We make small consumer electronics and toys, with our own toolroom and hand-assembly lines, and we buy standard components by the hundred thousand. We need a compact folding camera quadcopter for beginners who want to film a garden, a holiday or themselves, and who carry it in a coat pocket or a small bag. They fly indoors and on calm, dry days outdoors. They crash often.

It is a cheap product, so cost decides wherever function allows. New tooling is acceptable at this volume; adjustment by hand on the line is not.

The user unfolds it, aims the camera and changes the battery by hand, without tools. An arm that meets a wall head-on or tail-on should give way and not break. One press on the body must stop all rotors, even if the software has hung. Our existing clip-on rotor guards must fit; their hook is 1.2 mm thick and 6 mm wide. Users must be able to replace a broken blade with a small screwdriver.

| Need | Target or limit |
|---|---|
| Yearly volume | 300,000 |
| Folded, blades included | within 150 × 110 × 65 mm |
| Open, rotors turning | within 320 × 320 mm |
| Mass ready to fly | 100 g wanted, 130 g at most |
| Supply | 3.7 V, 13 W in hover |
| Hover on one charge | 9 min |
| Full thrust | at least 1.5 times the weight |
| Camera tilt | level to at least 60° down |
| Live video to a phone | 40 m in the open |
| Charging | micro-USB B, 5 V, 0.5 A at most |
| Hard landing | 5 times its weight on any one foot |
| Jammed rotor | power cut within 0.5 s |

The designer's answer:

**Hover energy sets the rotors**

Nine minutes at 13 W is 1.95 Wh. A 3.7 V, 650 mAh pouch cell holds 2.4 Wh, so hover uses 81% of it. The cell measures 40 × 22 × 8.5 mm and weighs 14 g. A larger one would add mass that I don't have to spare.

My parts add up to about 114 g, so each rotor lifts 0.28 N in hover. With a rotor 114 mm across, the ideal power is 0.28^1.5 / √(2 × 1.2 × 0.0101) = 0.95 W, or 3.8 W for four. Boards and lamps take about 1.2 W, so blades, gears and motors together must reach 3.8 / 11.8 = 32% to stay within 13 W. Ideal power goes as one over the diameter, so at the same efficiency 55 mm rotors driven directly would need about 26 W and empty the cell in under six minutes. The large rotors win, although they need gears and must fold.

I expect hover at 6,500 rpm and full speed at 8,500. Thrust goes with speed squared, so full thrust is 1.7 times the weight, or 0.48 N a rotor.

**Two storeys of arms**

Four arms have to lie along a body 122 mm long. If front and rear arms lay side by side, the second 18 mm pod on each flank would widen my 95 mm package to about 131 mm, over the limit. I stack them instead. The rear arms' undersides are 8 mm above the ground and the front ones 34 mm. The rear rotors top out at about 32 mm. The front arms fold back through 122° and the rear ones forward through 111°.

Fixed blades would fail too: a folded front rotor sits 59 mm behind the body's middle, and half its diameter would stretch the package to about 177 mm. So each blade turns on a peg, and the spin throws it out. At 8,500 rpm (890 rad/s) a blade of 0.43 g, with its centre of mass at 27 mm, pulls 9 N, far more than its drag can turn back.

Each arm has a barrel between the two body shells, on a spigot below and round a post from above. The post stands on the spigot, and a screw through both clamps post to shell and leaves the barrel free. The rotor's reaction, up to 4.2 mN·m, pushes every arm towards its folded place, so friction alone is a poor hold. A springy finger of the middle frame presses on a bump of the barrel at each stop. I estimate that it gives way at about 30 mN·m in front and 20 at the rear with greased bumps. That should hold in flight and let go in a crash.

**A motor that lies down**

The motor is a bought coreless 8 × 16 mm can. Upright beside the rotor shaft, can and 3.2 mm pinion with a floor and a roof make about 21 mm below the blades, against 17 mm for a pod whose motor lies in the arm. Two storeys would each grow by 4 mm, and the height would go from 58 to 66 mm.

So the can lies along the arm, and its 8-tooth acetal pinion drives a 35-tooth nylon crown wheel, 4.375 to 1. The rotor's peak of 4.2 mN·m asks 0.96 mN·m of the motor before gear losses, at 37,200 rpm; the motor is rated 38,000 rpm loaded. That is 3.7 W out for 6.3 W in, close to what such a motor gives. The tooth force is 4.2 / 7.05 = 0.6 N; fatigue in the pinion's 0.4 mm tooth roots has yet to be worked out.

The shaft is stainless steel in two oiled bronze bushes, one in the arm and one in the gear cap. Thrust lifts the wheel 0.25 mm against the upper bush, and the teeth are shaped for that height. Vents above and below the can let air along both its sides.

**Shells that open the right way**

At 300,000 a year, almost every plastic piece is injection moulded. ABS serves for body, arms and pack: stiff, cheap and good with self-tapping screws. Skins are 1.15 mm and arm walls 1.0 mm, with draft on the pulled faces. Gap edges lean 3° so that the mould halves shut without rubbing. Each arm is a channel open downwards, closed by an undercover, so motor and leads are laid in from one side. The two head lamps face forwards, so their cups sit in a separate nose insert, pulled along their own axis. Blades are polypropylene, which bends where ABS would snap. Left and right arms need their own cavities, which this volume carries.

The camera turns on two stubs in the chin. Rubber rings 1 mm thick, squeezed into 0.8 mm, hold it where the thumb leaves it.

**Power, leads and stopping**

The pack slides in from the tail onto a two-blade connector, and a sprung tongue with a thumb ridge latches it. It charges outside the craft, at about 0.3 A. Full throttle draws 7.3 A, or 11 times the cell's capacity per hour, against its rating of 20.

Two leads from each motor pass through the neck and round a sleeve in the barrel, clear of the post, and then hang in a slack loop. Motor plugs have a 1.25 mm pitch and lamp plugs 1.0 mm, so they can't be swapped. The bought video module sits over the belly vents, and its aerial runs along the belly and out at the tail.

Each motor's current is measured. A jammed rotor draws 4.3 A, and anything over 2.5 A for 0.2 s cuts all four. The button pulls the controller's reset line, so it works with hung firmware.

**Assembly and service**

Arms are built first, each with motor, spindle and cap. Belly cover, video board and camera go into the lower shell, followed by the frame and flight board. The arms drop on their spigots, the leads are plugged in, and the top cover closes with six screws from below. Blades and hub plates follow, one screw a rotor, and the pack slides in last. There are 36 screws, all self-tapping. Nothing is adjusted by hand, so the gears' backlash must still be calculated over the moulding tolerances. A motor change means opening the body, because its plug is on the flight board.

**Against the brief**

- Volume: the moulds suit 300,000 a year; cost is not costed, and must be before release.
- Folded: met, about 134 × 95 × 58 mm against 150 × 110 × 65, with the trailing aerial and the splayed rear blades.
- Open: met, about 288 × 255 mm swept, within 320 × 320.
- Mass: the wanted 100 g is missed at about 114 g; the 130 g limit is met. This stays open: 14 g must come out of the mouldings, or the buyer must agree to 114 g.
- Supply: one 3.7 V cell, met. The 13 W and the 9 minutes hold on paper, to be tested; the 32% efficiency that they need is unproven.
- Thrust: 1.7 times the weight on paper, without gear losses and the cell's sag; 1.5 isn't shown until they are included, and is to be tested with a part-empty cell.
- Camera tilt: met, 75° where 60° is asked.
- Video at 40 m: to be tested.
- Charging: met, micro-USB B at 0.3 A of the 0.5 A allowed.
- Hard landing: to be tested. It puts 5.6 N on one foot, and 5.6 N × 82 mm = 0.46 N·m on a front hinge, whose post and screw I trust least. Alone, the 3.4 mm ABS post would see over 100 MPa, against a strength of about 40. I have to work out what the shells take, and thicken the post if that is too little.
- Jammed rotor: 0.2 s by design, to be tested.
- Guards: the loop's slot, 1.6 × 7.2 mm, takes the hook; the clip's hold is to be tested.
- Stop button: works by the reset line, to be tested with hung firmware.
- Blade change: met, one hub screw a rotor.
- By hand: unfolding takes about 30 / 78 = 0.4 N at a front pod; the camera's and latch's forces are to be tested.
- Arms that give way: to be tested. The detent depends on its grease; dry, I estimate up to 50 mN·m, with more strain in the fingers. Past about 60° a front leg meets the rear blades, so the rotors must turn in the test.

The blades' trailing edge is 0.4 mm, as thin as our moulding fills. A thinner one would fly a little better.

design.py (build123d, millimetres) builds the pieces and their assembly, and ends with product, the parts list, where each made piece names the folder of its shop programs. Its other words: bodies: what moves as one, the first standing still; joins: how the copies of a body hold; joints: a tree, each at 0 in the pose drawn; after: joints that move first; holds_by: the pair that keeps a setting, or hand, or load; stops: copies that meet at the end of a range; couples: gears, screws, belts and cables; followers: pushed along until they touch; cables: drawn only; order: each copy with the way it comes from, and how far; show: about six seconds of the product at work; comes_out: pulls right out; limbs: a latch, tab or flap that bends as part of its piece; yearly: how many are made in a year; spec: the ratings, loads, sizes and flows of such a product; drives: what moves each axis; tools: tool points with their payload; balances: it walks, flies, swims or balances. Part 1 of 3:

FILE: design.py
"""Folding camera quadcopter. X points to the nose, Y to the left, Z up from the floor."""

import math
from collections import namedtuple
from functools import cache

from build123d import *


# ---- Mouldings and screws
WALL, SKIN, RIB, FINE_RIB = 1.0, 1.15, 1.0, 0.9  # arms; shells and covers; ribs in the shells; ribs in the arms, as thin as ABS fills
DRAFT, FINE_DRAFT = 1.0, 0.6  # degrees: skins; ribs, bosses and bores
CORNER, ROOT = 0.5, 0.3  # inside radii: between walls; at the roots of small ribs and bosses
SHUT_OFF = 3  # degrees: the edges of gaps and notches, beside which the mould's halves shut on each other
SIDES = (1, -1)  # left, right
Screw = namedtuple("Screw", "d head height pilot clear seat boss")
SMALL = Screw(1.4, 2.7, 1.16, 1.1, 1.6, 3.0, 3.4)
LARGE = Screw(1.7, 3.2, 1.41, 1.35, 1.9, 3.6, 4.0)

# ---- Top cover
NOSE, TAIL, BELLY = 61, -61, 8
FLOOR = BELLY + SKIN
SPINE = ((TAIL, 41), (-20, 47.3), (27, 50.6), (NOSE, 48))  # x, z along the crown
CAMBER = 700  # the crown falls by y * y / CAMBER
COVER_ROWS = (  # x, half width, the edge's drop and run, its fullness (0.5 a bevel, 1 a round); one run of rows between creases
    ((TAIL, 12, 1.2, 1.2, 1), (-53.5, 12.5, 1.2, 1.2, 1)),
    ((-53.5, 12.5, 1.2, 1.2, 1), (-50.3, 17.3, 4.6, 3.4, 0.6)),
    ((-50.3, 17.3, 4.6, 3.4, 0.6), (-35, 19.4, 4.2, 3.4, 0.6), (-20, 20.7, 3.4, 3.2, 0.6), (-6, 21.2, 2.8, 3, 0.6), (8, 21.3, 2.4, 2.7, 0.6)),
    ((8, 21.3, 2.4, 2.7, 0.6), (14, 28.2, 3.3, 4.2, 0.95)),
    ((14, 28.2, 3.3, 4.2, 0.95), (30, 27.7, 3.7, 4.3, 0.95), (46, 27.1, 4.1, 4.3, 0.95), (NOSE, 26.6, 4.3, 4.4, 0.95)),
)
HIP_SEAM, WAIST_SEAM, HINGE_SEAM, NOSE_SEAM, TAIL_SEAM = 22.6, 34.5, 37, 41.2, 31
HIP_RAKE = ((-60.7, 29.5), (-57.2, HIP_SEAM))  # the hips' skirts rise to the tail
SEAM = ((-80, HIP_RAKE[0][1]), *HIP_RAKE, (-35, HIP_SEAM), (-33.5, 28), (-31.5, 30), (-26, 30), (-24, WAIST_SEAM), (9.5, WAIST_SEAM), (10.5, HINGE_SEAM), (20, HINGE_SEAM), (22, NOSE_SEAM), (80, NOSE_SEAM))
HIP = ((-28, 14), (-33, 19.7), (-39.5, 25.6), (-53, 25.7), (-57, 21.6), (-60.5, 16.5))  # fairing over the rear hinges, left half
HIP_EDGE, HIP_TOP = 30.6, 32.4
HIP_SCOOP = ((-56.5, 14.2), (-54, 14.2), (-50.6, 19.4), (-49, 20.2), (-39, 20.2), (-38.2, 21.2), (-40.5, 21.9), (-51.3, 21.9), (-54, 19.1), (-56.5, 15.3))
BUTTON_AT, BUTTON_D, BUTTON_TOP, BUTTON_SEAT = (8, 0), 9.4, 51.3, 48.5
BUTTON_TRAVEL, BUTTON_PLAY = 0.2, 0.4  # the switch's stroke; room over the flange, so that the cover never presses the switch
BUTTON_FLAT = 5.2  # from the axis to a flat on the flange, which keeps the gate's vestige off the collar
STEM_D, STEM_SOCKET, STEM_GRIP = 4.2, 3, 0.02  # the button is pushed on the switch's plunger, like a key cap

# ---- Lower shell
HULL_ROWS = ((-58, 12.8, 18, 22.4), (-40, 13, 19.4, 24), (-22, 13, 20.3, 30.5), (-2, 13, 18.4, 32.6), (18, 13, 15.7, 32.6), (37, 12.9, 14.7, 32.6), (56, 12.8, 14.3, 32.6))  # x, half width of the belly, half width and height of the knee
KEEL = ((-55, BELLY), (26, BELLY), (54, 31), (54.3, 38), (-57.6, 38), (-57, HIP_SEAM))  # side view
PROW = ((53.9, 7.5), (48, 14.8), (30, 30), (-70, 30))  # plan, left half
WING_ROWS = ((-23.5, 20.5, 33.2, 1.3), (-8, 21.4, 33.2, 1.3), (8, 21.5, 33.2, 1.3), (14, 28.4, 33.2, 1.5), (34, 27.7, 34.3, 2.8), (NOSE, 26.65, 36.2, 4.8))  # x, half width, underside, edge radius
HIP_LIP = ((-31, 14.2), (-33.4, 19.8), (-40.5, 25.6), (-50, 25.8), (-55.3, 21.7), (-56.9, 14))  # shelf under the rear hinges, left half
HIP_FLOOR = 11.4
CHIN_AT, CHIN_R = (43, 23.5), 12
FOOT_AT, FOOT_TOP, FOOT_SOLE = (-42, 14.9), (11.5, 3.5), (8, 2.6)
FOOT_CORE = (7, 1.2, 5.5)  # length, width and floor of the pocket in each foot
LAMP_Y, LAMP_R, BROW_X, BROW_Z = 21.8, 5.3, 59.4, 43
LAMP_BLEND = ((0, 0), (-8.4, 0), (-6.4, -1, 5), (-3.2, -4.1))  # from each lamp's barrel into the brow, about the lamp's axis
NOSE_SCREW, NOSE_SCREW_SEAT = (54, 16), 37.6
HATCH = ((25, -12), (25, 12), (-23, 12), (-23, -7.6), (-11.5, -7.6), (-11.5, -12))
HATCH_SCREWS, HATCH_EAR = ((-27, 3), (29.3, 2.7)), (12.2, 15.4)
AERIAL_Y, AERIAL_EXIT, CLIP_PITCH = -10.4, -13.6, 6.3
THUMB_NOTCH, THUMB_END = 13, -45
RAIL_RAMP = (-54.5, -47)  # the pack's rails rise from the floor

# ---- Arms. An arm's X runs outward to the rotor at 0, its Y toward the hinge's side, its Z up from its underside.
Arm = namedtuple("Arm", "hinge floor heading fold reach offset root neck inner outer")
FRONT = Arm((19, 23.3), 34, 58, 122, 77.8, 4.4, -62, (3.5, 11.5), ((-64, 4.8, 6), (-77, 8.5)), ((-67, -4.7, 8), (-80, 1)))
REAR = Arm((-47, 21), 8, 111, -111, 71, 5.5, -54.5, (5, 14), ((-59.5, 4.8, 8), (-69.4, 9.3)), ((-64, -4.7, 14), (-73.6, 2.3)))
ARM_TIP, ARM_ROOT = (5.8, 11.5), (4.8, 14.4)  # half width, depth
BARREL_D, SPIGOT_D, SPIGOT_H, PIVOT_PLAY = 9.2, 6.95, 1.6, 0.1
PIVOT_D, SLEEVE_D = 3.4, 5.5  # the top cover's post, and the barrel's sleeve round it, which keeps the motor's leads off it
# Detent: a finger of the frame is drawn as moulded. At each stop it is bent by its preload and presses on a bump's flank, toward the stop. The bumps are low and carry silicone grease, so that they lift the finger and don't drag it along
BUMP_R, HOLD_RAMP, BACK_RAMP = 5.3, 30, 34
TOOTH_R, TOOTH_W, DETENT_NOSE, DETENT_PRELOAD, TOOTH_LEAD, FINGER_TAPER = 4.7, 2.2, 0.3, 0.4, 0.7, 1
Finger = namedtuple("Finger", "width root tip tooth")  # y at the root and at the tip, z of the tooth
FINGERS = {FRONT: Finger(9, (11, 13.3), (11.95, 13.46), (40, 43)), REAR: Finger(10.6, (13.3, 15), (14.1, 15.16), (14.4, 17))}
NECK_WALL, HINGE_RIBS = 1.6, {FRONT: (20, 75, 130), REAR: (45, 110, 175)}
LEAD_WINDOW, LEAD_SLIT = (100, 146), 1.1  # where the leads rise out of the barrel; they are laid in through a slit at the window's end
VENTS, VENT_Y, VENT = (-26, -21.7, -17.4, -13.1), 2.2, (2.1, 1.3)
POD_D, POD_RIM, EAR_Y, EAR_Z = 18, 10.5, 9.5, 6
POD_BORE, POD_FLOOR, LEG_RIB_Y = 15.8, (4.5, 5.4), 4.1  # the undercover's spigot fits under the pod's floor, and ties its ears and its leg together
LOOP, LOOP_H, LOOP_SLOT = ((2.6, 8.3), (11.8, 4.7, 1.5)), 7.5, ((8, 4.4), (10.7, 3.6, 0.5))  # takes a clip-on guard
LEG_TOP, LEG_SOLE = ((4, 0.8), 8.8, 7.8), ((3.7, 1.3), 5.4, 5.4)  # middle, length, width
COVER_SCREW_X, COVER_SCREW_SEAT = -36, 1.2

# ---- Rotor drive: the motor lies in the arm, under its vents, and turns a crown wheel in the pod
MOTOR_D, MOTOR_L, MOTOR_FACE, MOTOR_Z, MOTOR_SHAFT = 8, 16, -10, 5.4, 1.0
CRADLES, MOTOR_GRIP = ((-11.6, -9.8), (-24.4, -23.3)), 0.06  # the can is pushed into two cradles of the arm, and the undercover's saddles shut them; between them air passes down both its sides
MODULE, PINION_TEETH, WHEEL_TEETH, BACKLASH = 0.4, 8, 35, 0.07
RATIO = WHEEL_TEETH / PINION_TEETH
PINION_X, PINION_L = -9, 3.2
TOOTH_TIP, TOOTH_ROOT = MOTOR_Z + 1.2, MOTOR_Z + 2.15
# The crown teeth roll true with the wheel lifted by its end float, as it runs in flight, and carry a film of PAO grease for plastics
CROWN_TOOTH = ((6.7, 0.25, 0.65), (7.4, 0.22, 1.15))  # radius, width at the tip and at the root; the rim leaves 0.5 to the pod's wall for the gate's vestige
BUSH_BORE, BUSH_D, BUSH_L, BUSH_Z, BUSH_GRIP = 2, 4, 2, (2, 12), 0.02  # the grip strains the seats by 0.5%; collar and wheel keep the bushes on their shoulders
JOURNAL_D, SEAT_D, COLLAR_D, SPIGOT_END_D, KNURL_GRIP = 1.96, 2.1, 3, 1.6, 0.02
SHAFT_FOOT, SEAT_END, HUB_FOOT, SHAFT_TOP = 1.4, 9.5, 15.4, 18.5
COLLAR_Z, END_FLOAT = (BUSH_Z[0] + BUSH_L, 4.8), 0.25  # the collar stands on the lower bush, with 0.08 of backlash left; thrust lifts the wheel's hub against the upper one
CAP_RIM = 14.4

# ---- Rotors
HUB_SIZE, HUB_Z, PLATE_Z, PEG_X, PEG_D = (20.4, 7.6), (18.3, 19.4), (22.1, 24.1), 6.3, 2.8
BLADE_Z, ROOT_D, ROOT_H, NECK_HALF, BLADE_SWING = (HUB_Z[1] + PLATE_Z[0]) / 2, 6.4, 2.4, 2.5, 112
BLADE_EDGE = 0.4  # the trailing edge, as thin as PP fills; the mould parts there and on a narrower land of the round nose
BLADE_ROWS = (  # x, leading edge y and z, trailing edge y and z, thickness, camber, edge
    ((1.8, NECK_HALF, 0, -NECK_HALF, 0, 2.1, 0, 2.1), (4.8, NECK_HALF, 0, -NECK_HALF, 0, 2.1, 0, 2.1)),
    ((4.8, NECK_HALF, 0, -NECK_HALF, 0, 2.1, 0, 2.1), (8.8, 5, 1.1, -5.6, -1.6, 1.4, 0.35, 0.9), (12.8, 5.9, 1.8, -8.2, -3, 1.1, 0.7, BLADE_EDGE)),
    ((12.8, 5.9, 1.8, -8.2, -3, 1.1, 0.7, BLADE_EDGE), (25, 5.4, 1.7, -6.8, -1.8, 1, 0.5, BLADE_EDGE), (37, 4.6, 1.4, -5.3, -0.8, 0.9, 0.35, BLADE_EDGE), (49.5, 3.7, 1.2, -3.6, -0.1, 0.85, 0.2, BLADE_EDGE)),
    ((49.5, 3.7, 1.2, -3.6, -0.1, 0.85, 0.2, BLADE_EDGE), (50.5, 2.8, 1, -2.7, 0, 0.85, 0.15, BLADE_EDGE)),
)

# ---- Camera
CAMERA_AT, CAMERA_W, CAMERA_MOUTH, CAMERA_FACE, CAMERA_TILT = (47.5, 26.3), 12.4, 6.6, 8, 75
LENS_D, MODULE_W, STUB_D, STUB_END = 9.2, 8.4, 3, 8.5
CHEEK_Y, CHEEK = CAMERA_W / 2 + 0.8, 1.2  # a 1 mm ring is squeezed by a fifth

# ---- Pack, frame and boards
PACK_X, PACK_W, PACK_Z = (-55, 7.5), 26, (14.6, 26.3)
PACK_WALL, PACK_SPLIT, PACK_EDGE, PACK_NOSE, PACK_PLAY = 0.9, 21.45, 1.2, 1.5, 0.15  # edges and nose corners are chamfered, and find the bay
PACK_MID = sum(PACK_Z) / 2
PACK_TAIL = ((-56.5, 10.05), (-60.6, TAIL_SEAM - 0.2))
CATCH_X, CATCH_TOP, BARB_X, BARB_Z = -35.6, 10.2, -35.25, 9.3
LATCH_TIP, LATCH_W, LATCH_Z, LATCH_KNEE, LATCH_LIFT = -31.5, 13, (10.65, 11.8), -52.3, 4.6
RIDGE_W, RIDGE_X, BARB_Y, CATCH_W = 6, (-48.6, -47.3), 5.25, 11  # the thumb presses (8 N) and pulls on a ridge, moulded between the two barbs
LATCH_STOP = ((PACK_X[0], 12.5), (PACK_X[0] + 0.6, 11.9), (-51, 11.97), (-31, 13.42))  # x, z under the ribs that the pressed tongue lies on
CELL, CELL_X, CELL_Z = (40, 22, 8.5), -52.8, PACK_Z[0] + PACK_WALL
PACK_BOARD, PACK_BOARD_AT, PACK_BOARD_T, PACK_BOARD_CORNER = (17, 22), (-2.1, 0, 17.8), 0.8, 0.8
CELL_PADS = ((-8.2, 4), (-8.2, -4))
BOARD_LEDGES, BOARD_KEEPERS, LID_GUIDES = (-8.5, 4), (-6, 1.5), (-46, -26)  # x of the ribs under and over the pack board, and of those that locate the lid
POWER_LEAD = 1.5  # AWG 22, silicone
POWER_Y, USB_Y, CHARGE_LAMP_Y, POWER_Z, BLADE_PITCH = 5.2, -5.2, 0.4, 20.6, 2.8
DECK_Z, DECK_HALF, GUIDE_Z, BULKHEAD_X = (26.6, 27.6), 14.3, 22, PACK_X[1] + 0.05
GUIDE_NOSE, GUIDE_WALL = ((14, 13.3), (21, 13.3), (30.5, 12.5)), 1.1  # the guides' outer face, where they run on under the front fingers toward the front screws
DECK_END, DECK_FLARE, BLOCK_FLANGE, BLOCK_GRIP = -52.4, 2.2, 8.4, 0.08
FRAME_SCREWS = ((-26, 16.3), (33, 9.9))
BOARD, BOARD_AT, BOARD_T, BOARD_CORNER = (48, 28), (-10, 0, 31.5), 1.0, 1.5
BOARD_TOP = BOARD_AT[2] + BOARD_T
BOARD_SCREWS, BOARD_PEGS, BOARD_HOLE = ((11, -11), (-31, 11)), ((11, 11), (-31, -11)), 1.7
SWITCH_BODY, SWITCH_H, PLUNGER_D = (4.5, 3), 7, 2.5
SOCKETS = {"front left": (3.5, 11.2, 0), "front right": (3.5, -11.2, 180), "rear left": (-24, 11.2, 0), "rear right": (-24, -11.2, 180)}  # x, y, turn
LAMP_SOCKETS = {"left lamp": (11.3, 5.8, 270), "right lamp": (11.3, -5.8, 270), "tail lamp": (-31.3, 0, 90)}
LEAD_PITCH, LAMP_PITCH = 1.25, 1.0  # Molex PicoBlade for motors and video, JST SH for the lamps, so that no lamp mates with a motor's socket
VIDEO_SOCKET, POWER_SOCKET, POWER_PITCH, BAROMETER_AT, RADIO_FEED = (4, -5.4, 0), (2.2, 5.4, 90), 3, (-29.6, 6), (-31.5, -5.6)
POWER_PADS = [(POWER_SOCKET[0], POWER_SOCKET[1] + side * POWER_PITCH / 2) for side in SIDES]
BAROMETER, FOAM, FOAM_CORNER = (2.5, 2, 0.95), (5, 5, 3), 0.5
VIDEO_BOARD, VIDEO_AT, HATCH_T = (29, 16, 0.8), (8.5, 0, 12.4), 1.1  # it stands on posts, with its hot side over the open vents
VIDEO_TOP = VIDEO_AT[2] + VIDEO_BOARD[2]
VIDEO_SCREWS, VIDEO_PEGS = ((-3.5, 5.2), (20.5, -5.2)), ((-3.5, -5.2), (20.5, 5.2))
RIBBON_X, RIBBON_SOCKET = 21.3, (3, 7, 3)
TAIL_LAMP_Z = 34.5
INSERT_GATE = (56.6, 0, 42.7)  # a pad on the nose insert's back, which takes the gate


# ---- Features that every moulding uses
def slope(degrees):
    return math.tan(math.radians(degrees))


def polar(r, degrees, about=(0, 0)):
    return about[0] + r * math.cos(math.radians(degrees)), about[1] + r * math.sin(math.radians(degrees))


def rect(x0, x1, y0, y1, r=0):
    return [(x0, y0, r), (x1, y0, r), (x1, y1, r), (x0, y1, r)]


def pad(at, length, width, r=0):
    return rect(at[0] - length / 2, at[0] + length / 2, at[1] - width / 2, at[1] + width / 2, r)


def slot(at, length, width):
    return pad(at, length, width, 0.45 * min(length, width))


def strip(a, b, width=RIB):
    n = (Vector(b) - Vector(a)).normalized().rotate(Axis.Z, 90) * (width / 2)
    return [(p[0] + k * n.X, p[1] + k * n.Y) for p, k in ((a, -1), (b, -1), (b, 1), (a, 1))]


def sided(points, side):
    return [(p[0], side * p[1], *p[2:]) for p in points]


def both(half):
    return [*half, *sided(half, -1)[::-1]]


def outline(points, z=0, inset=0):
    """The closed line through corners (x, y) or (x, y, radius) at height z, moved in by inset."""
    at = [Vector(p[0], p[1], z) for p in points]
    turn = math.copysign(1, sum(a.cross(b).Z for a, b in zip(at, at[1:] + at[:1])))
    edges, ends = [], []
    for k, p in enumerate(points):
        a, b = (at[k] - at[k - 1]).normalized(), (at[(k + 1) % len(at)] - at[k]).normalized()
        corner = at[k] + Vector(0, 0, turn).cross(a + b) * (inset / (1 + a.dot(b)))
        if len(p) > 2 and p[2]:
            r, half = max(p[2] - inset * math.copysign(1, turn * a.cross(b).Z), 0.1), math.acos(a.dot(b)) / 2
            ends.append((corner - a * r * math.tan(half), corner + b * r * math.tan(half)))
            edges.append(Edge.make_three_point_arc(ends[-1][0], corner + (b - a).normalized() * r * (1 / math.cos(half) - 1), ends[-1][1]))
        else:
            ends.append((corner, corner))
            edges.append(None)
    lines = [Edge.make_line(ends[k - 1][1], ends[k][0]) for k in range(len(ends))]
    return Wire([e for pair in zip(lines, edges) for e in pair if e])


class Prism(BasePartObject):
    """An outline, true to size at z0, that narrows by its draft toward z1 (or ends as the outline 'to')."""

    def __init__(self, points, z0, z1, draft=FINE_DRAFT, inset=0, to=None, on=Plane.XY, mode=Mode.ADD):
        first = outline(points, z0, inset)
        if to or draft:
            solid = Solid.make_loft([first, outline(to, z1, inset) if to else outline(points, z1, inset + abs(z1 - z0) * slope(draft))], ruled=True)
        else:
            solid = Solid.extrude(Face(first), (0, 0, z1 - z0))
        super().__init__(Part() + solid.moved(on.location), mode=mode)


class Post(BasePartObject):
    """A round boss, pin or hole, d across at z0, that narrows by its draft toward z1."""

    def __init__(self, at, d, z0, z1, draft=FINE_DRAFT, on=Plane.XY, mode=Mode.ADD):
        foot, h = Plane((at[0], at[1], z0), z_dir=(0, 0, z1 - z0)), abs(z1 - z0)
        solid = Solid.make_cone(d / 2, d / 2 - h * slope(draft), h, foot) if draft else Solid.make_cylinder(d / 2, h, foot)
        super().__init__(Part() + solid.moved(on.location), mode=mode)


class Web(Prism):
    """A side view (x, z) carried across from y0 to y1."""

    def __init__(self, profile, y0=-40, y1=40, inset=0, mode=Mode.ADD):
        super().__init__(profile, -y0, -y1, 0, inset, on=Plane.XZ, mode=mode)


class Turned(BasePartObject):
    """A half section (r, z) turned about an upright axis."""

    def __init__(self, profile, at=(0, 0), mode=Mode.ADD):
        solid = Solid.revolve(Face(outline(profile)).moved(Plane.XZ.location), 360, Axis.Z)
        super().__init__(Part() + solid.moved(Pos(at[0], at[1])), mode=mode)


CUT, KEEP = Mode.SUBTRACT, Mode.INTERSECT


def pilot_hole(at, screw, mouth, floor):
    Post(at, screw.pilot + abs(floor - mouth) * slope(FINE_DRAFT), mouth, floor, mode=CUT)
    Post(at, screw.d + 0.2, mouth, mouth + math.copysign(0.25, floor - mouth), 45, mode=CUT)


def screw_seat(at, screw, below, seat, above):
    Post(at, screw.seat, seat, below, -FINE_DRAFT, mode=CUT)
    Post(at, screw.clear, seat, above, 0, mode=CUT)


def round_inside(builder, where, radius=CORNER, longer=2):
    """Rounds the long inside corners whose middles lie where(x, y, z)."""
    fillet([e for e in builder.edges() if e.length > longer and where(*(e @ 0.5)) and e.is_interior], radius)


def near(a, b):
    return abs(a - b) < 0.02


def mirrored(part):
    with BuildPart() as other:
        add(part)
        mirror(about=Plane.XZ, mode=Mode.REPLACE)
    return other.part


# ---- Where the arms stand
def hand(arm, side):
    """1 if the arm is the piece as drawn, -1 if it is its mirror."""
    return side if arm.fold > 0 else -side


def hinge(arm, side=1):
    return arm.hinge[0], side * arm.hinge[1]


def arm_place(arm, side, folded=False):
    return Pos(*hinge(arm, side), arm.floor) * Rot(0, 0, side * (arm.heading + folded * arm.fold)) * Pos(arm.reach, -hand(arm, side) * arm.offset)


def arm_point(arm, side, x, y, z=0, folded=False):
    return tuple((arm_place(arm, side, folded) * Pos(x, hand(arm, side) * y, z)).position)


def arm_plan(arm):
    return [(-5, ARM_TIP[0]), *arm.inner, *arm.outer[::-1], (-5, -ARM_TIP[0])]


def neck_sweep(arm, side):
    """The gap in the shell that the neck swings through: its edges are the open and the folded stop."""
    edge = lambda points, folded: [(*arm_point(arm, side, p[0], p[1], folded=folded)[:2], *p[2:]) for p in points]
    far = [polar(45, side * (arm.heading + arm.fold * k / 3), hinge(arm, side)) for k in (1, 2)]
    return [*edge([*arm.outer[::-1], (-45, -ARM_ROOT[0])], False), *far, *edge([(-45, ARM_ROOT[0] + 0.15), *arm.inner], True)]


def neck_z(arm):
    return arm.floor + arm.neck[0], arm.floor + arm.neck[1]


def pivot_tip(arm):
    return neck_z(arm)[0] + SPIGOT_H - 0.5


# ---- Body skins
def crown(x):
    return sum(z * math.prod((x - u) / (v - u) for u, _ in SPINE if u != v) for v, z in SPINE)


def cover_section(x, half, drop, run, full, inset=0, foot=20):
    """Skirts, edges and crown across the top cover."""
    shift, lean = inset * (1 if x == TAIL else 0 if x == NOSE else 0.5), slope(DRAFT) * (x == TAIL)
    x, y = x + shift, half - run - 0.35 * inset
    at = lambda y, z: (x + lean * (z - TAIL_SEAM), y, z)
    top, low = crown(x) - y * y / CAMBER - inset, crown(x) - (half - run) ** 2 / CAMBER - drop - 0.35 * inset
    half -= inset
    left = [at(half + (low - foot) * slope(DRAFT), foot), at(half, low), at(y + full * (half - y) - 0.03, low + full * (top - low)), at(y, top)]
    right = sided(left, -1)
    return Wire([Edge.make_line(right[0], left[0]), Edge.make_line(*left[:2]), Edge.make_bezier(*left[1:]), Edge.make_bezier(left[3], at(0, top + 2 * y * y / CAMBER), right[3]), Edge.make_bezier(*right[:0:-1]), Edge.make_line(right[1], right[0])])


@cache
def cover_body(inset=0):
    """The top cover's solid form, or the room that lies inset within it."""
    with BuildPart() as body:
        add([Solid.make_loft([cover_section(*row, inset, 20 - inset) for row in rows], ruled=len(rows) == 2) for rows in COVER_ROWS])
        Prism(both(HIP), HIP_EDGE - 0.6 * inset, 19 - inset, -DRAFT, inset + 0.15)
        Prism(both(HIP), HIP_EDGE - 0.6 * inset, HIP_TOP - 1.45 * inset, 60, inset + 0.15)
    return body.part


def hull_section(x, belly, half, knee, inset):
    return outline(both([(BELLY, belly), (BELLY + 1.3, belly + 1.05), (knee, half), (39, half + 0.15)]), 0, inset).moved(Plane((x, 0, 0), (0, 0, 1), (-1, 0, 0)).location)


def wing_section(x, half, under, r, inset):
    x += inset * (0 if x == NOSE else 0.5)
    lean = slope(DRAFT)
    return outline([(-half + 3 * lean, under, r), (half - 3 * lean, under, r), (half + 9 * lean, under + 12), (-half - 9 * lean, under + 12)], x, inset).moved(Plane.YZ.location)


@cache
def shell_body(inset=0):
    """The lower shell's solid form, or the room that lies inset within it."""
    with BuildPart() as brow:  # set back between the lamp barrels
        Web([(56.8 - inset, 33), (70, 33), (70, 55), (BROW_X - inset, 55), (BROW_X - inset, 40.5 + inset / 3), (56.8 - inset, 35.6 + inset / 3)], -LAMP_Y, LAMP_Y)
        for side in SIDES:
            Post((side * LAMP_Y, NOSE_SEAM + 0.05), 2 * (LAMP_R - 1.05 * inset), 50, 72, 0, on=Plane.YZ, mode=CUT)
            if not inset:
                Prism([(side * (LAMP_Y + y), NOSE_SEAM + z, *r) for y, z, *r in LAMP_BLEND], 50, NOSE - 0.3, 0, on=Plane.YZ, mode=CUT)
    with BuildPart() as wings:
        add(Solid.make_loft([wing_section(*row, inset) for row in WING_ROWS[2 * bool(inset):]], ruled=True))
        add(brow.part, mode=CUT)
    with BuildPart() as body:
        add(Solid.make_loft([hull_section(*row, inset) for row in HULL_ROWS]))
        Web([(x, z + 2 * inset * (z > 37)) for x, z in KEEL], inset=inset, mode=KEEP)
        Prism(both(PROW), 38 + inset, 0, DRAFT, inset, mode=KEEP)
        Prism(both(HIP_LIP), HIP_EDGE + inset, HIP_FLOOR + inset, DRAFT, inset)
        r = CHIN_R - inset
        with BuildSketch(Plane.XZ.shift_origin((CHIN_AT[0], 0, CHIN_AT[1]))):
            with BuildLine():
                dome = CenterArc((0, 0), r, -90, 88)
                Polyline(dome @ 1, (r + 0.45, 14 + inset), (0, 14 + inset), dome @ 0)
            make_face()
        revolve(axis=Axis((CHIN_AT[0], 0, 0), (0, 0, 1)))
        add(wings.part)
    return body.part


def under_seam():
    return [*SEAM, (80, -30), (-80, -30)]


def cover_gaps():
    """What is open below the top cover's rim: the front arms' sweep, the pack's mouth and the tail lamp."""
    gaps = [Prism(neck_sweep(FRONT, side), neck_z(FRONT)[1] + PIVOT_PLAY, FRONT.floor - SKIN, -SHUT_OFF, (FRONT.neck[1] - SKIN) * slope(DRAFT) - 0.02, mode=Mode.PRIVATE) for side in SIDES]
    gaps.append(Prism(rect(-80, -52.5, -PACK_W / 2 - 0.25, PACK_W / 2 + 0.25), TAIL_SEAM, 15, -SHUT_OFF, mode=Mode.PRIVATE))
    top, foot = TAIL_LAMP_Z + 1.6, 1.52 + 7 * slope(SHUT_OFF)
    gaps.append(Prism([(-foot, top - 7), (foot, top - 7), (1.52, top, 1.55), (-1.52, top, 1.55)], -80, -58, 0, on=Plane.YZ, mode=Mode.PRIVATE))
    return gaps


def hinge_ribs(arm, side, top, mode):
    """Ribs round a hinge's post, which keep the barrel down."""
    for turn in HINGE_RIBS[arm]:
        Prism(strip(hinge(arm, side), polar(3.9 if turn > 150 else 5.2, side * turn, hinge(arm, side))), neck_z(arm)[1] + PIVOT_PLAY + 0.02, top, -FINE_DRAFT, mode=mode)


def make_top_cover():
    with BuildPart() as room:
        add(cover_body(SKIN))
        Post(BUTTON_AT, BUTTON_D + 4.6, BUTTON_SEAT - 2, 53, -FINE_DRAFT, mode=CUT)  # collar round the button
        for side in SIDES:
            for arm in (FRONT, REAR):  # hinge posts
                Post(hinge(arm, side), PIVOT_D + 0.3, neck_z(arm)[1] + PIVOT_PLAY + 0.02, 53, -FINE_DRAFT, mode=CUT)
                hinge_ribs(arm, side, 53, CUT)
            Post(sided([NOSE_SCREW], side)[0], LARGE.boss - 0.2, NOSE_SCREW_SEAT + 1.35, 53, -FINE_DRAFT, mode=CUT)
            Prism(sided(rect(HIP_RAKE[1][0] + 0.2, HIP_RAKE[1][0] + 0.2 + RIB, PACK_W / 2, 23), side), 19, HIP_TOP, -FINE_DRAFT, mode=CUT)  # shuts the hip behind the hinge
            Prism(pad((54.7, side * 8), 4, RIB), 42, 53, -FINE_DRAFT, mode=CUT)  # backs the nose insert
    with BuildPart() as cover:
        add(cover_body())
        Web(under_seam(), mode=CUT)
        add(cover_gaps(), mode=CUT)
        with BuildPart(mode=Mode.PRIVATE) as posts:
            for side in SIDES:
                for arm in (FRONT, REAR):
                    Post(hinge(arm, side), PIVOT_D, pivot_tip(arm) + 0.7, neck_z(arm)[1] + 1, -FINE_DRAFT)
                    Post(hinge(arm, side), PIVOT_D, pivot_tip(arm) + 0.7, pivot_tip(arm), 25)  # its nose finds the sleeve
                hinge_ribs(REAR, side, HIP_SEAM, Mode.ADD)
                Post(sided([NOSE_SCREW], side)[0], LARGE.boss - 0.2, NOSE_SCREW_SEAT + 1.35, 44, -FINE_DRAFT)
        add(room.part, mode=CUT)
        add(posts.part)
        Post(BUTTON_AT, BUTTON_D + 0.4, BUTTON_SEAT, 53, 0, mode=CUT)
        Post(BUTTON_AT, BUTTON_D + 1.4, BUTTON_SEAT, BUTTON_SEAT + 0.6, 45, mode=CUT)
        Post(BUTTON_AT, BUTTON_D + 2.6, BUTTON_SEAT, 40, -FINE_DRAFT, mode=CUT)
        for side in SIDES:
            for arm, floor in ((FRONT, 48.3), (REAR, 30.3)):  # cored up to the skin
                pilot_hole(hinge(arm, side), LARGE, pivot_tip(arm), floor)
            pilot_hole(sided([NOSE_SCREW], side)[0], LARGE, NOSE_SCREW_SEAT + 1.35, 46.5)
            Prism(sided(HIP_SCOOP, side), HIP_TOP - 0.45, HIP_TOP + 0.3, -10, mode=CUT)
        round_inside(cover, lambda x, y, z: TAIL + 1 < x < TAIL + 1.5 and z > TAIL_LAMP_Z and 5 < abs(y) < 11.2, longer=5)  # inside the tail wall
        round_inside(cover, lambda x, y, z: near(z, HIP_TOP) and abs(y) < 20, longer=1)  # where the hips meet the flanks
        round_inside(cover, lambda x, y, z: z > BUTTON_SEAT - 0.2 and 6.9 < math.dist((x, y), BUTTON_AT) < 7.2, ROOT)  # outside and inside the button's collar
        round_inside(cover, lambda x, y, z: near(z, BUTTON_SEAT) and 5.8 < math.dist((x, y), BUTTON_AT) < 6.2, ROOT)
        round_inside(cover, lambda x, y, z: z > 47 and (1.8 < math.dist((x, abs(y)), NOSE_SCREW) < 2.2 or 54 < x < 55 and abs(y) < 9), ROOT)  # posts and ribs in the nose
        round_inside(cover, lambda x, y, z: z > 48.5 and math.dist((x, abs(y)), FRONT.hinge) < 2.1, longer=5)
        round_inside(cover, lambda x, y, z: 26 < z < 27 and (-50 < x < -44 or -57.5 < x < -56.8), ROOT, longer=5)  # posts, ribs and roofs in the hips
        round_inside(cover, lambda x, y, z: 29.5 < z < 31 and (-57.5 < x < -55 and abs(y) > 14 or -38 < x < -36), longer=3)
    return cover.part


def camera_stop():
    """The edge of the rib that the tilted camera lies against."""
    back, tilt = 4.5, math.radians(CAMERA_TILT)
    return CAMERA_AT[0] - back, CAMERA_AT[1] - (CAMERA_W / 2 + 0.02 - back * math.sin(tilt)) / math.cos(tilt)


def shell_gaps():
    """What is open above the lower shell's rim: the arms' sweep and the pack's mouth."""
    gaps = [Prism(neck_sweep(arm, side), neck_z(arm)[0] - 0.3, arm.floor + 18, -SHUT_OFF, (arm.neck[0] - SKIN) * slope(DRAFT) - 0.02, mode=Mode.PRIVATE) for arm in (FRONT, REAR) for side in SIDES]
    mouth = both([(FLOOR, 11.6), (12.3, PACK_W / 2 + 0.25), (30.3, PACK_W / 2 + 0.25 + 18 * slope(SHUT_OFF))])
    return [*gaps, Prism([(y, z) for z, y in mouth], -80, -52, 0, on=Plane.YZ, mode=Mode.PRIVATE)]


def shell_windows():
    """Openings that are formed from below."""
    with BuildPart() as windows:
        Prism(rect(44.4, 60, -CAMERA_W / 2 - 0.25, CAMERA_W / 2 + 0.25), CAMERA_AT[1] + CAMERA_W / 2, 5, -FINE_DRAFT)
        Prism([(-60, -THUMB_NOTCH / 2), (THUMB_END, -THUMB_NOTCH / 2, 6.4), (THUMB_END, THUMB_NOTCH / 2, 6.4), (-60, THUMB_NOTCH / 2)], FLOOR, 5, -DRAFT)
        Prism(HATCH, FLOOR + 0.01, 5, 0, -0.2)
        for y in (-5.4, 0, 5.4):
            Prism(slot((30.6, y), 5.4, 1.2), 16.2, 5, -FINE_DRAFT)
        for y, places, length in ((0, (-38.3, -34.2, -30.1, -26), 2.4), (6, (-38.3, -33.5, -28.7), 2.2), (-6, (-38.3, -33.5, -28.7), 2.2), (8.8, (-45.5, -40.8, -36.1, -31.4, -26.7), 3.3)):
            for x in places:
                Prism(slot((x, y), length, 1.3), FLOOR, 5, 0)
        Prism(slot((AERIAL_EXIT - 1.5, AERIAL_Y), 5, 1.1), FLOOR, 5, 0)
    return windows.part


def foot_pockets(mode):
    for side in SIDES:
        Prism(slot((FOOT_AT[0] + 0.5, side * FOOT_AT[1]), *FOOT_CORE[:2]), HIP_FLOOR + SKIN + 0.1, FOOT_CORE[2], DRAFT, mode=mode)
        Prism(sided(pad((FOOT_AT[0] + 0.5, FOOT_AT[1] - 1.3), FOOT_CORE[0] - 0.1, 2.6), side), HIP_FLOOR + SKIN + 0.1, HIP_FLOOR - 1.4, DRAFT, mode=mode)  # opens it to the hull


def make_lower_shell():
    x, z = CAMERA_AT
    with BuildPart() as shell:
        add(shell_body())
        for side in SIDES:
            at = (FOOT_AT[0], side * FOOT_AT[1])
            Prism(pad(at, *FOOT_SOLE, 0.9), 0, HIP_FLOOR + 0.3, to=pad(at, *FOOT_TOP, 1.1))
        with Locations([(AERIAL_EXIT - 2.4 - k * CLIP_PITCH, AERIAL_Y + side * 1.1) for k in range(6) for side in SIDES]):  # the aerial's clips
            Prism(pad((0, 0), 4.4, 1.64), BELLY + 0.2, BELLY - 1.2, DRAFT)
        add(shell_body(SKIN), mode=CUT)
        Web([*SEAM, (80, 70), (-80, 70)], mode=CUT)
        add(shell_gaps(), mode=CUT)
        Prism(rect(BROW_X - SKIN, BROW_X, -17.4, 17.4), NOSE_SEAM, BROW_Z)
        with BuildPart(mode=Mode.PRIVATE) as inside:
            for side in SIDES:
                for arm in (FRONT, REAR):
                    low = neck_z(arm)[0]
                    Post(hinge(arm, side), SPIGOT_D + 1.1, low - 0.1, low - 5, -FINE_DRAFT)
                    Turned([(0, low - 0.1), (SPIGOT_D / 2, low - 0.1), (SPIGOT_D / 2 - 0.02, low + SPIGOT_H - 0.3), (SPIGOT_D / 2 - 0.3, low + SPIGOT_H), (0, low + SPIGOT_H)], hinge(arm, side))
                Post(sided([NOSE_SCREW], side)[0], LARGE.seat + 2 * SKIN, NOSE_SCREW_SEAT + 1.3, 35, -FINE_DRAFT)
                (a, b), front = FRAME_SCREWS
                Prism(sided(rect(a - 1.6, a + 1.6, b - 1.6, b + 5, 0.6), side), DECK_Z[0], 10, -FINE_DRAFT)
                Post((front[0], side * front[1]), SMALL.boss + 0.1, DECK_Z[0], 10, -FINE_DRAFT)
                Prism(sided(rect(RAIL_RAMP[1], -27, 11.5 - SKIN, 11.5), side), PACK_Z[0] - PACK_PLAY, FLOOR - 0.1, to=sided(rect(RAIL_RAMP[0], -26.9, 11.44 - SKIN, 11.56), side))  # rail under the pack
                Prism(sided(pad((BOARD_SCREWS[0][0], 14.95), SKIN, 5), side), GUIDE_Z - 0.03, BELLY, -FINE_DRAFT)  # takes the push on the button
                Prism(sided(strip((9.2, 19.4), (16.3, 17.1), SKIN), side), 44, 33, -FINE_DRAFT)  # screens the hinge gap
                Prism(sided(rect(x - 4.5, 54, CHEEK_Y, CHEEK_Y + CHEEK), side), z + 1.2, 12, -FINE_DRAFT)  # camera cheek
            Web([(x - 6, z - STUB_D / 2 - 0.05), (x + STUB_D / 2 + 0.05, z - STUB_D / 2 - 0.05, STUB_D / 2 + 0.05), (x + STUB_D / 2 + 0.1, z + 2), (x - 6, z + 2)], -9, 9, mode=CUT)
            Prism(rect(camera_stop()[0] - SKIN, camera_stop()[0], -5, 5), camera_stop()[1], 10, -FINE_DRAFT)
            Prism(rect(CATCH_X - 1.3, CATCH_X, -CATCH_W / 2, CATCH_W / 2), CATCH_TOP, BELLY, 0)
            for at, top in zip(HATCH_SCREWS, HATCH_EAR):
                Post(at, SMALL.boss + 0.1, top, BELLY, -FINE_DRAFT)
            with BuildPart(mode=KEEP):
                add(shell_body(WALL / 2))
        add(inside.part)
        add(shell_windows(), mode=CUT)
        for side in SIDES:
            for arm in (FRONT, REAR):
                low = neck_z(arm)[0]
                screw_seat(hinge(arm, side), LARGE, arm.floor - 2, low, low + 3)
                Post(hinge(arm, side), PIVOT_D - 0.5, pivot_tip(arm), low + SPIGOT_H + 0.1, -25, mode=CUT)
            screw_seat(sided([NOSE_SCREW], side)[0], LARGE, 33, NOSE_SCREW_SEAT, 41)
            for at in sided(FRAME_SCREWS, side):
                pilot_hole(at, SMALL, DECK_Z[0], DECK_Z[0] - (6.5 if at[0] < 0 else 10.6))
        foot_pockets(CUT)
        for at, top in zip(HATCH_SCREWS, HATCH_EAR):
            pilot_hole(at, SMALL, top, top - 3.5)
        round_inside(shell, lambda x, y, z: 33 < z < 36 and abs(y) < 19, longer=9)  # where the hull meets the wings
        round_inside(shell, lambda x, y, z: 30 < x < 40 and 14 < z < 20, longer=20)  # round the chin, and inside the prow
        round_inside(shell, lambda x, y, z: z < FLOOR + 0.1 and 10 < abs(y) < 11, longer=20)  # roots of the pack's rails
    return shell.part


def make_belly_cover():
    with BuildPart() as hatch:
        with BuildSketch(Plane.XY.offset(BELLY)):
            Polygon(*HATCH, align=None)
            with Locations([(x, 2.6 * row) for row in range(-4, 5) for x in (-15.5 + 4 * (row % 2) + 8 * k for k in range(5)) if row > -3 or x > -9]):
                SlotOverall(4.8, 1, mode=CUT)
        extrude(amount=HATCH_T)
        for side in SIDES:  # rails under the pack, with the video board between them
            Prism(sided(rect(-6, 6.5, 8.65, 9.55), side), PACK_Z[0] - PACK_PLAY, BELLY + HATCH_T, to=sided(rect(-9, 6.6, 8.59, 9.61), side))
        for at in VIDEO_SCREWS + VIDEO_PEGS:
            Post(at, SMALL.boss - 0.4, BELLY + HATCH_T, VIDEO_AT[2])
        for at in VIDEO_SCREWS:
            pilot_hole(at, SMALL, VIDEO_AT[2], VIDEO_AT[2] - 3.7)
        for at in VIDEO_PEGS:
            Post(at, BOARD_HOLE - 0.15, VIDEO_AT[2], VIDEO_TOP + 0.5, 6)
        Prism(pad((BULKHEAD_X + 2.1, 8.8), 1.4, 1.1), POWER_Z - 1.6, BELLY + HATCH_T, -FINE_DRAFT)  # keeps the contact block in its box
        for (x, y), top, edge in zip(HATCH_SCREWS, HATCH_EAR, (-22.9, 24.9)):  # ears
            way = math.copysign(1, x)
            foot = 1.92 + (top + WALL - BELLY - HATCH_T) * slope(SHUT_OFF)
            Prism(rect(edge, edge - way * 1.1, y - foot, y + foot), BELLY + HATCH_T, top + WALL, to=rect(edge + way * 0.1, edge - way * 0.95, y - 1.9, y + 1.9))
            Prism([(edge - way * 0.5, y - 1.9), (x + way * 1.9, y - 1.9, 1.8), (x + way * 1.9, y + 1.9, 1.8), (edge - way * 0.5, y + 1.9)], top, top + WALL, 0)
            Post((x, y), SMALL.clear, top, top + WALL, 0, mode=CUT)
    return hatch.part


def deck_flare():
    """The deck's end turns up, and leads the pack in."""
    low, top = DECK_Z
    return [(DECK_END - DECK_FLARE, low + DECK_FLARE), (DECK_END, low), (DECK_END + 0.4, top), (DECK_END - DECK_FLARE + 0.6, top + DECK_FLARE), (DECK_END - DECK_FLARE + 0.02, top + DECK_FLARE)]


def make_middle_frame():
    low, top = DECK_Z
    x, z = CAMERA_AT
    (a, b), _ = FRAME_SCREWS
    with BuildPart() as frame:
        Prism(both([(36.5, 12), (25, 13.3), (14, 13.3), (13.2, 13.9), (BULKHEAD_X, 14.1), (a + 4, DECK_HALF), (a + 2, b + 1.9, 1), (a - 2, b + 1.9, 1), (a - 4, DECK_HALF), (-40.6, DECK_HALF), (-41.6, 15), (DECK_END, 15)]), low, top, 0)
        for window in (rect(-42, -34, -9, 9, 2), rect(-27, -11, -9.5, 9.5, 2), rect(-8, 5.5, -9.5, 9.5, 2), rect(13.5, 17.8, -6.5, 6.5, 1.2), rect(22, 30, -6, 6, 2)):
            Prism(window, low, top, 0, mode=CUT)
        Web(deck_flare(), -PACK_W / 2, PACK_W / 2)
        Prism(pad((FRONT.hinge[0] + 0.2, 0), 1.5, 26.4), low, GUIDE_Z - 3)  # cross ribs that keep the fingers' roots from turning
        for way in SIDES:
            Prism(pad((REAR.hinge[0] + 2.6 * way, 0), RIB, 29.8), top, top + 4.6)
        round_inside(frame, lambda x, y, z: near(y, 0) and low - 0.1 < z < top + 0.1 and x > DECK_END + 1, longer=PACK_W)
        for side in SIDES:
            Prism(sided(rect(REAR.hinge[0] - 2.6, BOARD_PEGS[1][0] - 2.5, DECK_HALF - 1.2, DECK_HALF - 0.1), side), top, BOARD_AT[2] - 0.3)  # ties them to the guides, so that the deck's tail doesn't nod
            guide = PACK_W / 2 + PACK_PLAY
            Prism(sided([(-40, guide + 0.5), (-38, guide), (BULKHEAD_X, guide), *((u, v - GUIDE_WALL) for u, v in GUIDE_NOSE), *GUIDE_NOSE[::-1], (BULKHEAD_X, 14.1), (-40, DECK_HALF)], side), low, GUIDE_Z)  # guides the pack, and keeps the front finger upright
            round_inside(frame, lambda x, y, z: near(z, low) and -40 < x < 13 and 12 < side * y < guide + 0.4, longer=1)
            for arm, (width, root, tip, tooth) in FINGERS.items():
                at, (z0, z1) = arm.hinge[0], (top, tooth[1]) if arm is FRONT else (low, tooth[0])
                Prism(sided(rect(at - width / 2, at + width / 2, *root), side), z0, z1, to=sided(rect(at + FINGER_TAPER - width / 2, at - FINGER_TAPER + width / 2, *tip), side))
                gusset = ((-0.6, 0), (0.3, 0), (0.3, math.copysign(1.2, z1 - z0)))
                Prism([(side * (root[0] + y), z0 + h) for y, h in gusset], at + 0.2 - width / 2, at - 0.2 + width / 2, 0, on=Plane.YZ)
                point = arm.hinge[1] - TOOTH_R + DETENT_NOSE
                flank = point - TOOTH_W / 2 / slope(30)
                back = [(at + k * TOOTH_W / 2, min(flank - 0.2, tip[1] - 0.5)) for k in (-1, 1)]
                Prism(sided([*back, (at + TOOTH_W / 2, flank), (at, point, DETENT_NOSE), (at - TOOTH_W / 2, flank)], side), *tooth, 0)
                Prism([(side * (arm.hinge[1] - TOOTH_R + y), tooth[1] + h) for y, h in ((-TOOTH_LEAD, 0), (0.2, 0), (0.2, -0.2 - TOOTH_LEAD))], at - TOOTH_W, at + TOOTH_W, 0, on=Plane.YZ, mode=CUT)  # lets the barrel's bump down past it
            Prism(sided(rect(23, x + 3, CHEEK_Y, CHEEK_Y + CHEEK), side), low, z + 6)  # prong that shuts the camera's bearing
            Prism(sided(rect(x - STUB_D / 2 - 0.05, x + 4, CHEEK_Y - 1, CHEEK_Y + 2), side), low, z + STUB_D / 2 + 0.05, 0, mode=CUT)
            Prism(sided(rect(x - 4, x - STUB_D / 2 - 0.05, CHEEK_Y, CHEEK_Y + CHEEK), side), low, z - 1.3, 0)
            for at in sided(FRAME_SCREWS, side):
                Post(at, SMALL.clear, low, top, 0, mode=CUT)
        Prism(rect(BULKHEAD_X, BULKHEAD_X + 1.2, -13.4, 13.4), low, 17.5, 0.5)  # bulkhead, with a box for the contact block
        Prism(rect(BULKHEAD_X + 0.5, BULKHEAD_X + 4.2, POWER_Y - 5.6, POWER_Y + 5.6), low, 18.5, 0.5)
        Prism(rect(BULKHEAD_X + 1.2, BULKHEAD_X + 3, POWER_Y - 4.4, POWER_Y + 4.4), low, 15, -0.5, mode=CUT)
        for side in SIDES:  # crush ribs that grip the block's flange
            crest = (BLOCK_FLANGE - BLOCK_GRIP) / 2
            Prism([(POWER_Y + side * y, h) for y, h in ((4.6, low), (crest, low), (crest, 19.3), (4.6, 18.5))], BULKHEAD_X + 1.7, BULKHEAD_X + 2.5, 0, on=Plane.YZ)
        Prism(rect(BULKHEAD_X - 1, BULKHEAD_X + 5, POWER_Y - 3.03, POWER_Y + 3.03), POWER_Z + 1.53, 15, -0.5, mode=CUT)
        for at in BOARD_SCREWS + BOARD_PEGS:
            Post(at, SMALL.boss, BOARD_AT[2], top, -2 * DRAFT)
        for at in BOARD_SCREWS:
            pilot_hole(at, SMALL, BOARD_AT[2], top)
        for at in BOARD_PEGS:
            Post(at, BOARD_HOLE - 0.15, BOARD_AT[2], BOARD_TOP + 0.5, 2)
        Prism(rect(-54.6, -53.4, -2.6, 2.6), low + DECK_FLARE + 0.1, TAIL_SEAM + 1, to=rect(-54.7, -53.5, -2.5, 2.5))  # bracket for the tail lamp
        Prism(rect(-59.7, -53.8, -2.5, 2.5), TAIL_SEAM + 0.05, TAIL_SEAM + 1, 0)
        Prism(rect(-59.7, -57.3, -2.5, 2.5), TAIL_SEAM + 1, TAIL_LAMP_Z - 0.5, 0)
        Prism(rect(TAIL + 0.05, -59.6, -1.45, 1.45), TAIL_SEAM + 0.05, TAIL_LAMP_Z - 1, 0)
        Post((0, TAIL_LAMP_Z), 3.06, -62, -57, 0, on=Plane.YZ, mode=CUT)
    return frame.part


def make_nose_insert():
    face, back = NOSE - 0.1, NOSE - 0.1 - SKIN
    with BuildPart() as insert:
        extrude(Face(cover_section(*COVER_ROWS[-1][-1], SKIN + 0.15, NOSE_SEAM)).moved(Pos(face - NOSE)), face - back, dir=(-1, 0, 0))
        Prism(rect(-17.9, 17.9, 30, BROW_Z + 0.1), 55, 65, 0, on=Plane.YZ, mode=CUT)
        Prism(rect(-19.5, 19.5, BROW_Z + 0.1, BROW_Z + 0.1 + SKIN), back, 56.9, 0, on=Plane.YZ)
        Prism(rect(-12.5, 12.5, NOSE_SEAM, BROW_Z + 0.1), 56.9, BROW_X - SKIN - 0.15, 0, on=Plane.YZ)  # apron behind the brow
        Post(INSERT_GATE[1:], 2, 56.9, INSERT_GATE[0], 10, on=Plane.YZ)
        for side in SIDES:
            at = (side * LAMP_Y, NOSE_SEAM)
            Post(at, 7.1, back, face, 0, on=Plane.YZ)
            Post(at, 5.4, back, 56.6, on=Plane.YZ)
            Post(at, 5.8, face, face - 0.9, 55, on=Plane.YZ, mode=CUT)  # reflector
            Post(at, 3.06, 56, NOSE, 0, on=Plane.YZ, mode=CUT)  # takes a 3 mm LED
    return insert.part


def make_button():
    r, flange, seat, stem, bore = BUTTON_D / 2, BUTTON_SEAT - BUTTON_PLAY, BOARD_TOP + SWITCH_H, STEM_D / 2, (PLUNGER_D - STEM_GRIP) / 2
    mouth, roof = seat - STEM_SOCKET, BUTTON_TOP - 1.1
    with BuildPart() as button:
        Turned([(0, roof), (0.8, roof), (0.95, seat), (bore, seat), (bore, mouth + 0.3), (bore + 0.3, mouth), (stem, mouth), (stem + 0.15, roof), (r - 1.1, roof), (r - 1, flange - 1), (r + 1.1, flange - 1), (r + 1.1, flange), (r, flange),
                (r - 0.05, BUTTON_TOP - 0.1, 0.7), (0, BUTTON_TOP)])
        Prism(rect(BUTTON_FLAT, BUTTON_D, -r, r), flange - 1, flange, 0, mode=CUT)
    return button.part


# ---- Arms
def arm_top(arm, x):
    return ARM_TIP[1] + (ARM_ROOT[1] - ARM_TIP[1]) * (x + POD_D / 2) / (arm.root + POD_D / 2)


def arm_under(arm):
    """The arm's lower edge, which rises to the neck."""
    return [(30, SKIN), (arm.root + 0.5, SKIN), (arm.root + 0.5 + SKIN - arm.neck[0], arm.neck[0]), (-100, arm.neck[0])]

def arm_roof(arm, inset=0):
    step = arm.root - 0.8 * (ARM_ROOT[1] - arm.neck[1]) - 1
    return [(-100, -5), (0, -5), (0, arm_top(arm, 0) - inset), (arm.root + inset / 2, ARM_ROOT[1] - inset), (step + inset / 2, arm.neck[1] - inset), (-100, arm.neck[1] - inset)]


def barrel_at(arm):
    return -arm.reach, arm.offset


def bumps(arm):
    """The barrel's two bumps: the frame's tooth clicks over one just before each stop, and stays on its flank."""
    crest = BUMP_R - DETENT_NOSE
    hold = (TOOTH_R + DETENT_PRELOAD + DETENT_NOSE) * math.cos(math.radians(HOLD_RAMP)) - DETENT_NOSE
    steep = math.degrees(math.acos((hold - DETENT_NOSE) / crest))
    back = crest * math.cos(math.radians(BACK_RAMP)) + DETENT_NOSE
    apex = polar(DETENT_NOSE / math.cos(math.radians(steep + BACK_RAMP) / 2), (BACK_RAMP - steep) / 2, (crest, 0))
    draft = (sum(FINGERS[arm].tooth) / 2 - neck_z(arm)[0]) * slope(FINE_DRAFT)  # true to size at the tooth's height
    for stop, way in ((90, 1), (90 + abs(arm.fold), -1)):
        with Locations(Pos(barrel_at(arm)) * Rot(0, 0, stop + way * (steep - HOLD_RAMP))):
            Prism(sided([polar(hold, -steep), (*apex, DETENT_NOSE), polar(back, BACK_RAMP)], way), *arm.neck, inset=-draft)


def motor_seat():
    """A cradle's opening (y, z), with its lead-in."""
    r = (MOTOR_D - MOTOR_GRIP) / 2
    half = [(r + 0.4, MOTOR_Z - 2.1), (r, MOTOR_Z - 1), (r, MOTOR_Z)]
    return [*half, *((-y, z) for y, z in half[::-1])]


def spigot_room(mode):
    Turned([(3.05, 0), (POD_BORE / 2 + 0.3, 0), (POD_BORE / 2 + 0.3, SKIN), (POD_BORE / 2 + 0.03, SKIN + 0.3), (POD_BORE / 2, POD_FLOOR[0], CORNER), (3.1, POD_FLOOR[0], CORNER)], mode=mode)


def cover_screws(arm):
    return (COVER_SCREW_X, 0), (arm.root + 4, 0)


def arm_vents(z0, z1):
    with Locations([(x, side * VENT_Y) for x in VENTS for side in SIDES]):
        Prism(slot((0, 0), *VENT), z0, z1, 0, mode=CUT)


def pinion_window(mode):
    Prism(rect(MOTOR_FACE - 0.5, PINION_X + PINION_L + 0.8, -2.35, 2.35), MOTOR_Z + 2.4, 0, -SHUT_OFF, mode=mode)


def lead_slit(arm, mode):
    Prism(strip(barrel_at(arm), polar(6, LEAD_WINDOW[1], barrel_at(arm)), LEAD_SLIT), arm.neck[1] + 0.1, arm.neck[0] - 0.1, -SHUT_OFF, mode=mode)


def ear_notches(mode):
    for side in SIDES:
        Prism(sided(rect(-1.85, 1.85, EAR_Y - 1.9, 13), side), EAR_Z, 0, -SHUT_OFF, mode=mode)


def arm_channel(arm, wall):
    """The room under the arm's roof and between walls so thick, with round corners."""
    with BuildPart() as channel:
        Prism(arm_plan(arm), 0, 16, DRAFT, wall - SKIN * slope(DRAFT))
        Web(arm_roof(arm, WALL), mode=KEEP)
        roof = channel.faces().filter_by(lambda f: f.normal_at().Z > 0.3)
        fillet([e for e in roof.edges() if abs((e % 0.5).X) > 0.5 and (e @ 0.5).X > 2 - arm.reach], CORNER)
    return channel.part


@cache
def arm_part(arm):
    low, high = arm.neck
    with BuildPart() as room:
        add(arm_channel(arm, WALL))
        Post(barrel_at(arm), SPIGOT_D, high - 1.6, 20, 0, mode=CUT)
        with BuildPart(mode=CUT):  # thicker walls in the neck, which meets the stop
            Prism(rect(-100, arm.root + 1, -12, 12), low + SKIN + 0.15, 16, -DRAFT)
            add(arm_channel(arm, NECK_WALL), mode=CUT)
        for x0, x1 in CRADLES:
            Prism(rect(x0, x1, -6, 6), MOTOR_Z - 2, 16, -FINE_DRAFT, mode=CUT)
        for at in cover_screws(arm):
            Post(at, SMALL.boss - 0.4, COVER_SCREW_SEAT + SKIN, 16, -FINE_DRAFT, mode=CUT)
        roof = room.faces().filter_by(lambda f: f.normal_at().Z > 0.99 and f.center().Z > 10)
        fillet([e for e in roof.edges() if arm.root + 2 < (e @ 0.5).X < MOTOR_FACE - 1 and abs((e @ 0.5).Y) < 2.5], ROOT)  # roots of the cradles and bosses
        (x0, _), (x1, _) = cover_screws(arm)
        for way in SIDES:  # cross bracing under the roof
            Prism(strip(((x0 + x1) / 2 - 4.5, way * 4.6), ((x0 + x1) / 2 + 4.5, -way * 4.6), FINE_RIB), 9.5, 16, -FINE_DRAFT, mode=CUT)
        fillet([e for e in room.edges() if abs((e % 0.5).Z) > 0.9 and math.dist(tuple(e @ 0.5)[:2], ((x0 + x1) / 2, 0)) < 1], CORNER)
        Prism(motor_seat(), MOTOR_FACE - MOTOR_L, MOTOR_FACE + 0.1, 0, on=Plane.YZ)
        Post((0, MOTOR_Z), MOTOR_D - MOTOR_GRIP, MOTOR_FACE - MOTOR_L, MOTOR_FACE + 0.1, 0, on=Plane.YZ)
        Prism(rect(MOTOR_FACE + 0.1, 5, -8, 8), -1, 16, -FINE_DRAFT, mode=CUT)
        Prism(rect(MOTOR_FACE - MOTOR_L - 1.1, MOTOR_FACE - MOTOR_L - 0.1, -0.5, 0.5), MOTOR_Z + 1, 16, -FINE_DRAFT, mode=CUT)
    with BuildPart() as part:
        Prism(arm_plan(arm), SKIN, 16, DRAFT)
        Web(arm_roof(arm), mode=KEEP)
        fillet([e for e in part.faces().filter_by(lambda f: 0.9 < f.normal_at().Z < 0.9999 and f.center().X > arm.root)[0].edges() if e.length > 20], 0.6)
        Web([*arm_under(arm), (-100, -5), (30, -5)], mode=CUT)
        Post(barrel_at(arm), BARREL_D, low, high, DRAFT)
        bumps(arm)
        Prism(both(LOOP), SKIN, LOOP_H, DRAFT)
        Prism(both(LOOP_SLOT), SKIN, LOOP_H, -FINE_DRAFT, mode=CUT)
        Post((0, 0), POD_D + 0.2, SKIN, POD_RIM, DRAFT)
        for side in SIDES:
            Post((0, side * EAR_Y), SMALL.boss + 0.1, EAR_Z, POD_RIM, DRAFT)
        add(room.part, mode=CUT)
        Post((0, 0), POD_D + 0.2, POD_RIM, 16, -FINE_DRAFT, mode=CUT)
        seat, mouth = (BUSH_D - BUSH_GRIP) / 2, BUSH_Z[0] + BUSH_L
        Turned([(0, BUSH_Z[0]), (seat, BUSH_Z[0]), (seat, mouth - 0.3), (seat + 0.17, mouth), (seat + 0.22, POD_FLOOR[1]), (POD_BORE / 2 + 0.05, POD_FLOOR[1], CORNER), (8.02, POD_RIM + 0.1), (0, POD_RIM + 0.1)], mode=CUT)  # gear room and the lower bush's seat
        spigot_room(CUT)
        Post((0, 0), BUSH_BORE + 0.6, 0, 3, 0, mode=CUT)
        pinion_window(CUT)
        ear_notches(CUT)
        for side in SIDES:
            Post((0, side * EAR_Y), SMALL.clear, POD_RIM, EAR_Z, mode=CUT)
        arm_vents(MOTOR_Z + 4.3, 16)
        for at in cover_screws(arm):
            pilot_hole(at, SMALL, COVER_SCREW_SEAT + SKIN, arm_top(arm, at[0]) - WALL)
        barrel, bore, (start, end) = barrel_at(arm), SPIGOT_D + PIVOT_PLAY + 0.05, LEAD_WINDOW
        with BuildPart(mode=CUT):  # the barrel's bore, and the leads' way up round the sleeve
            Post(barrel, bore, low - 0.1, high - 1.6)
            with BuildPart():
                Post(barrel, bore - 0.05, high - 2, high, 0)
                Prism([barrel, polar(6, start, barrel), polar(6, end, barrel)], high - 2, high, 0, mode=KEEP)
        lead_slit(arm, CUT)
        Post(barrel, SLEEVE_D - 0.1, low + SPIGOT_H + 0.15, high, -0.5)
        Post(barrel, PIVOT_D + 3 * PIVOT_PLAY, high, low, mode=CUT)
        Post(barrel, PIVOT_D + 3 * PIVOT_PLAY + 0.6, high, high - 0.6, 30, mode=CUT)
    return part.part


def make_front_left_arm():
    return arm_part(FRONT)


def make_front_right_arm():
    return mirrored(arm_part(FRONT))


def make_rear_right_arm():
    return arm_part(REAR)


def make_rear_left_arm():
    return mirrored(arm_part(REAR))


def leg_section(at, length, width):
    return pad(at, length, width, 0.3 * width)


def undercover_side(arm):
    """The undercover's side view: a plate whose tongue rises under the neck."""
    low, tip = arm.neck[0], arm.root + 0.65 - arm.neck[0]
    return [(20, 0), (arm.root, 0), (tip, low - 0.65), (tip, low - 0.02), *((x - 0.02, z - 0.02) for x, z in arm_under(arm)[2:0:-1]), (20, SKIN - 0.02)]
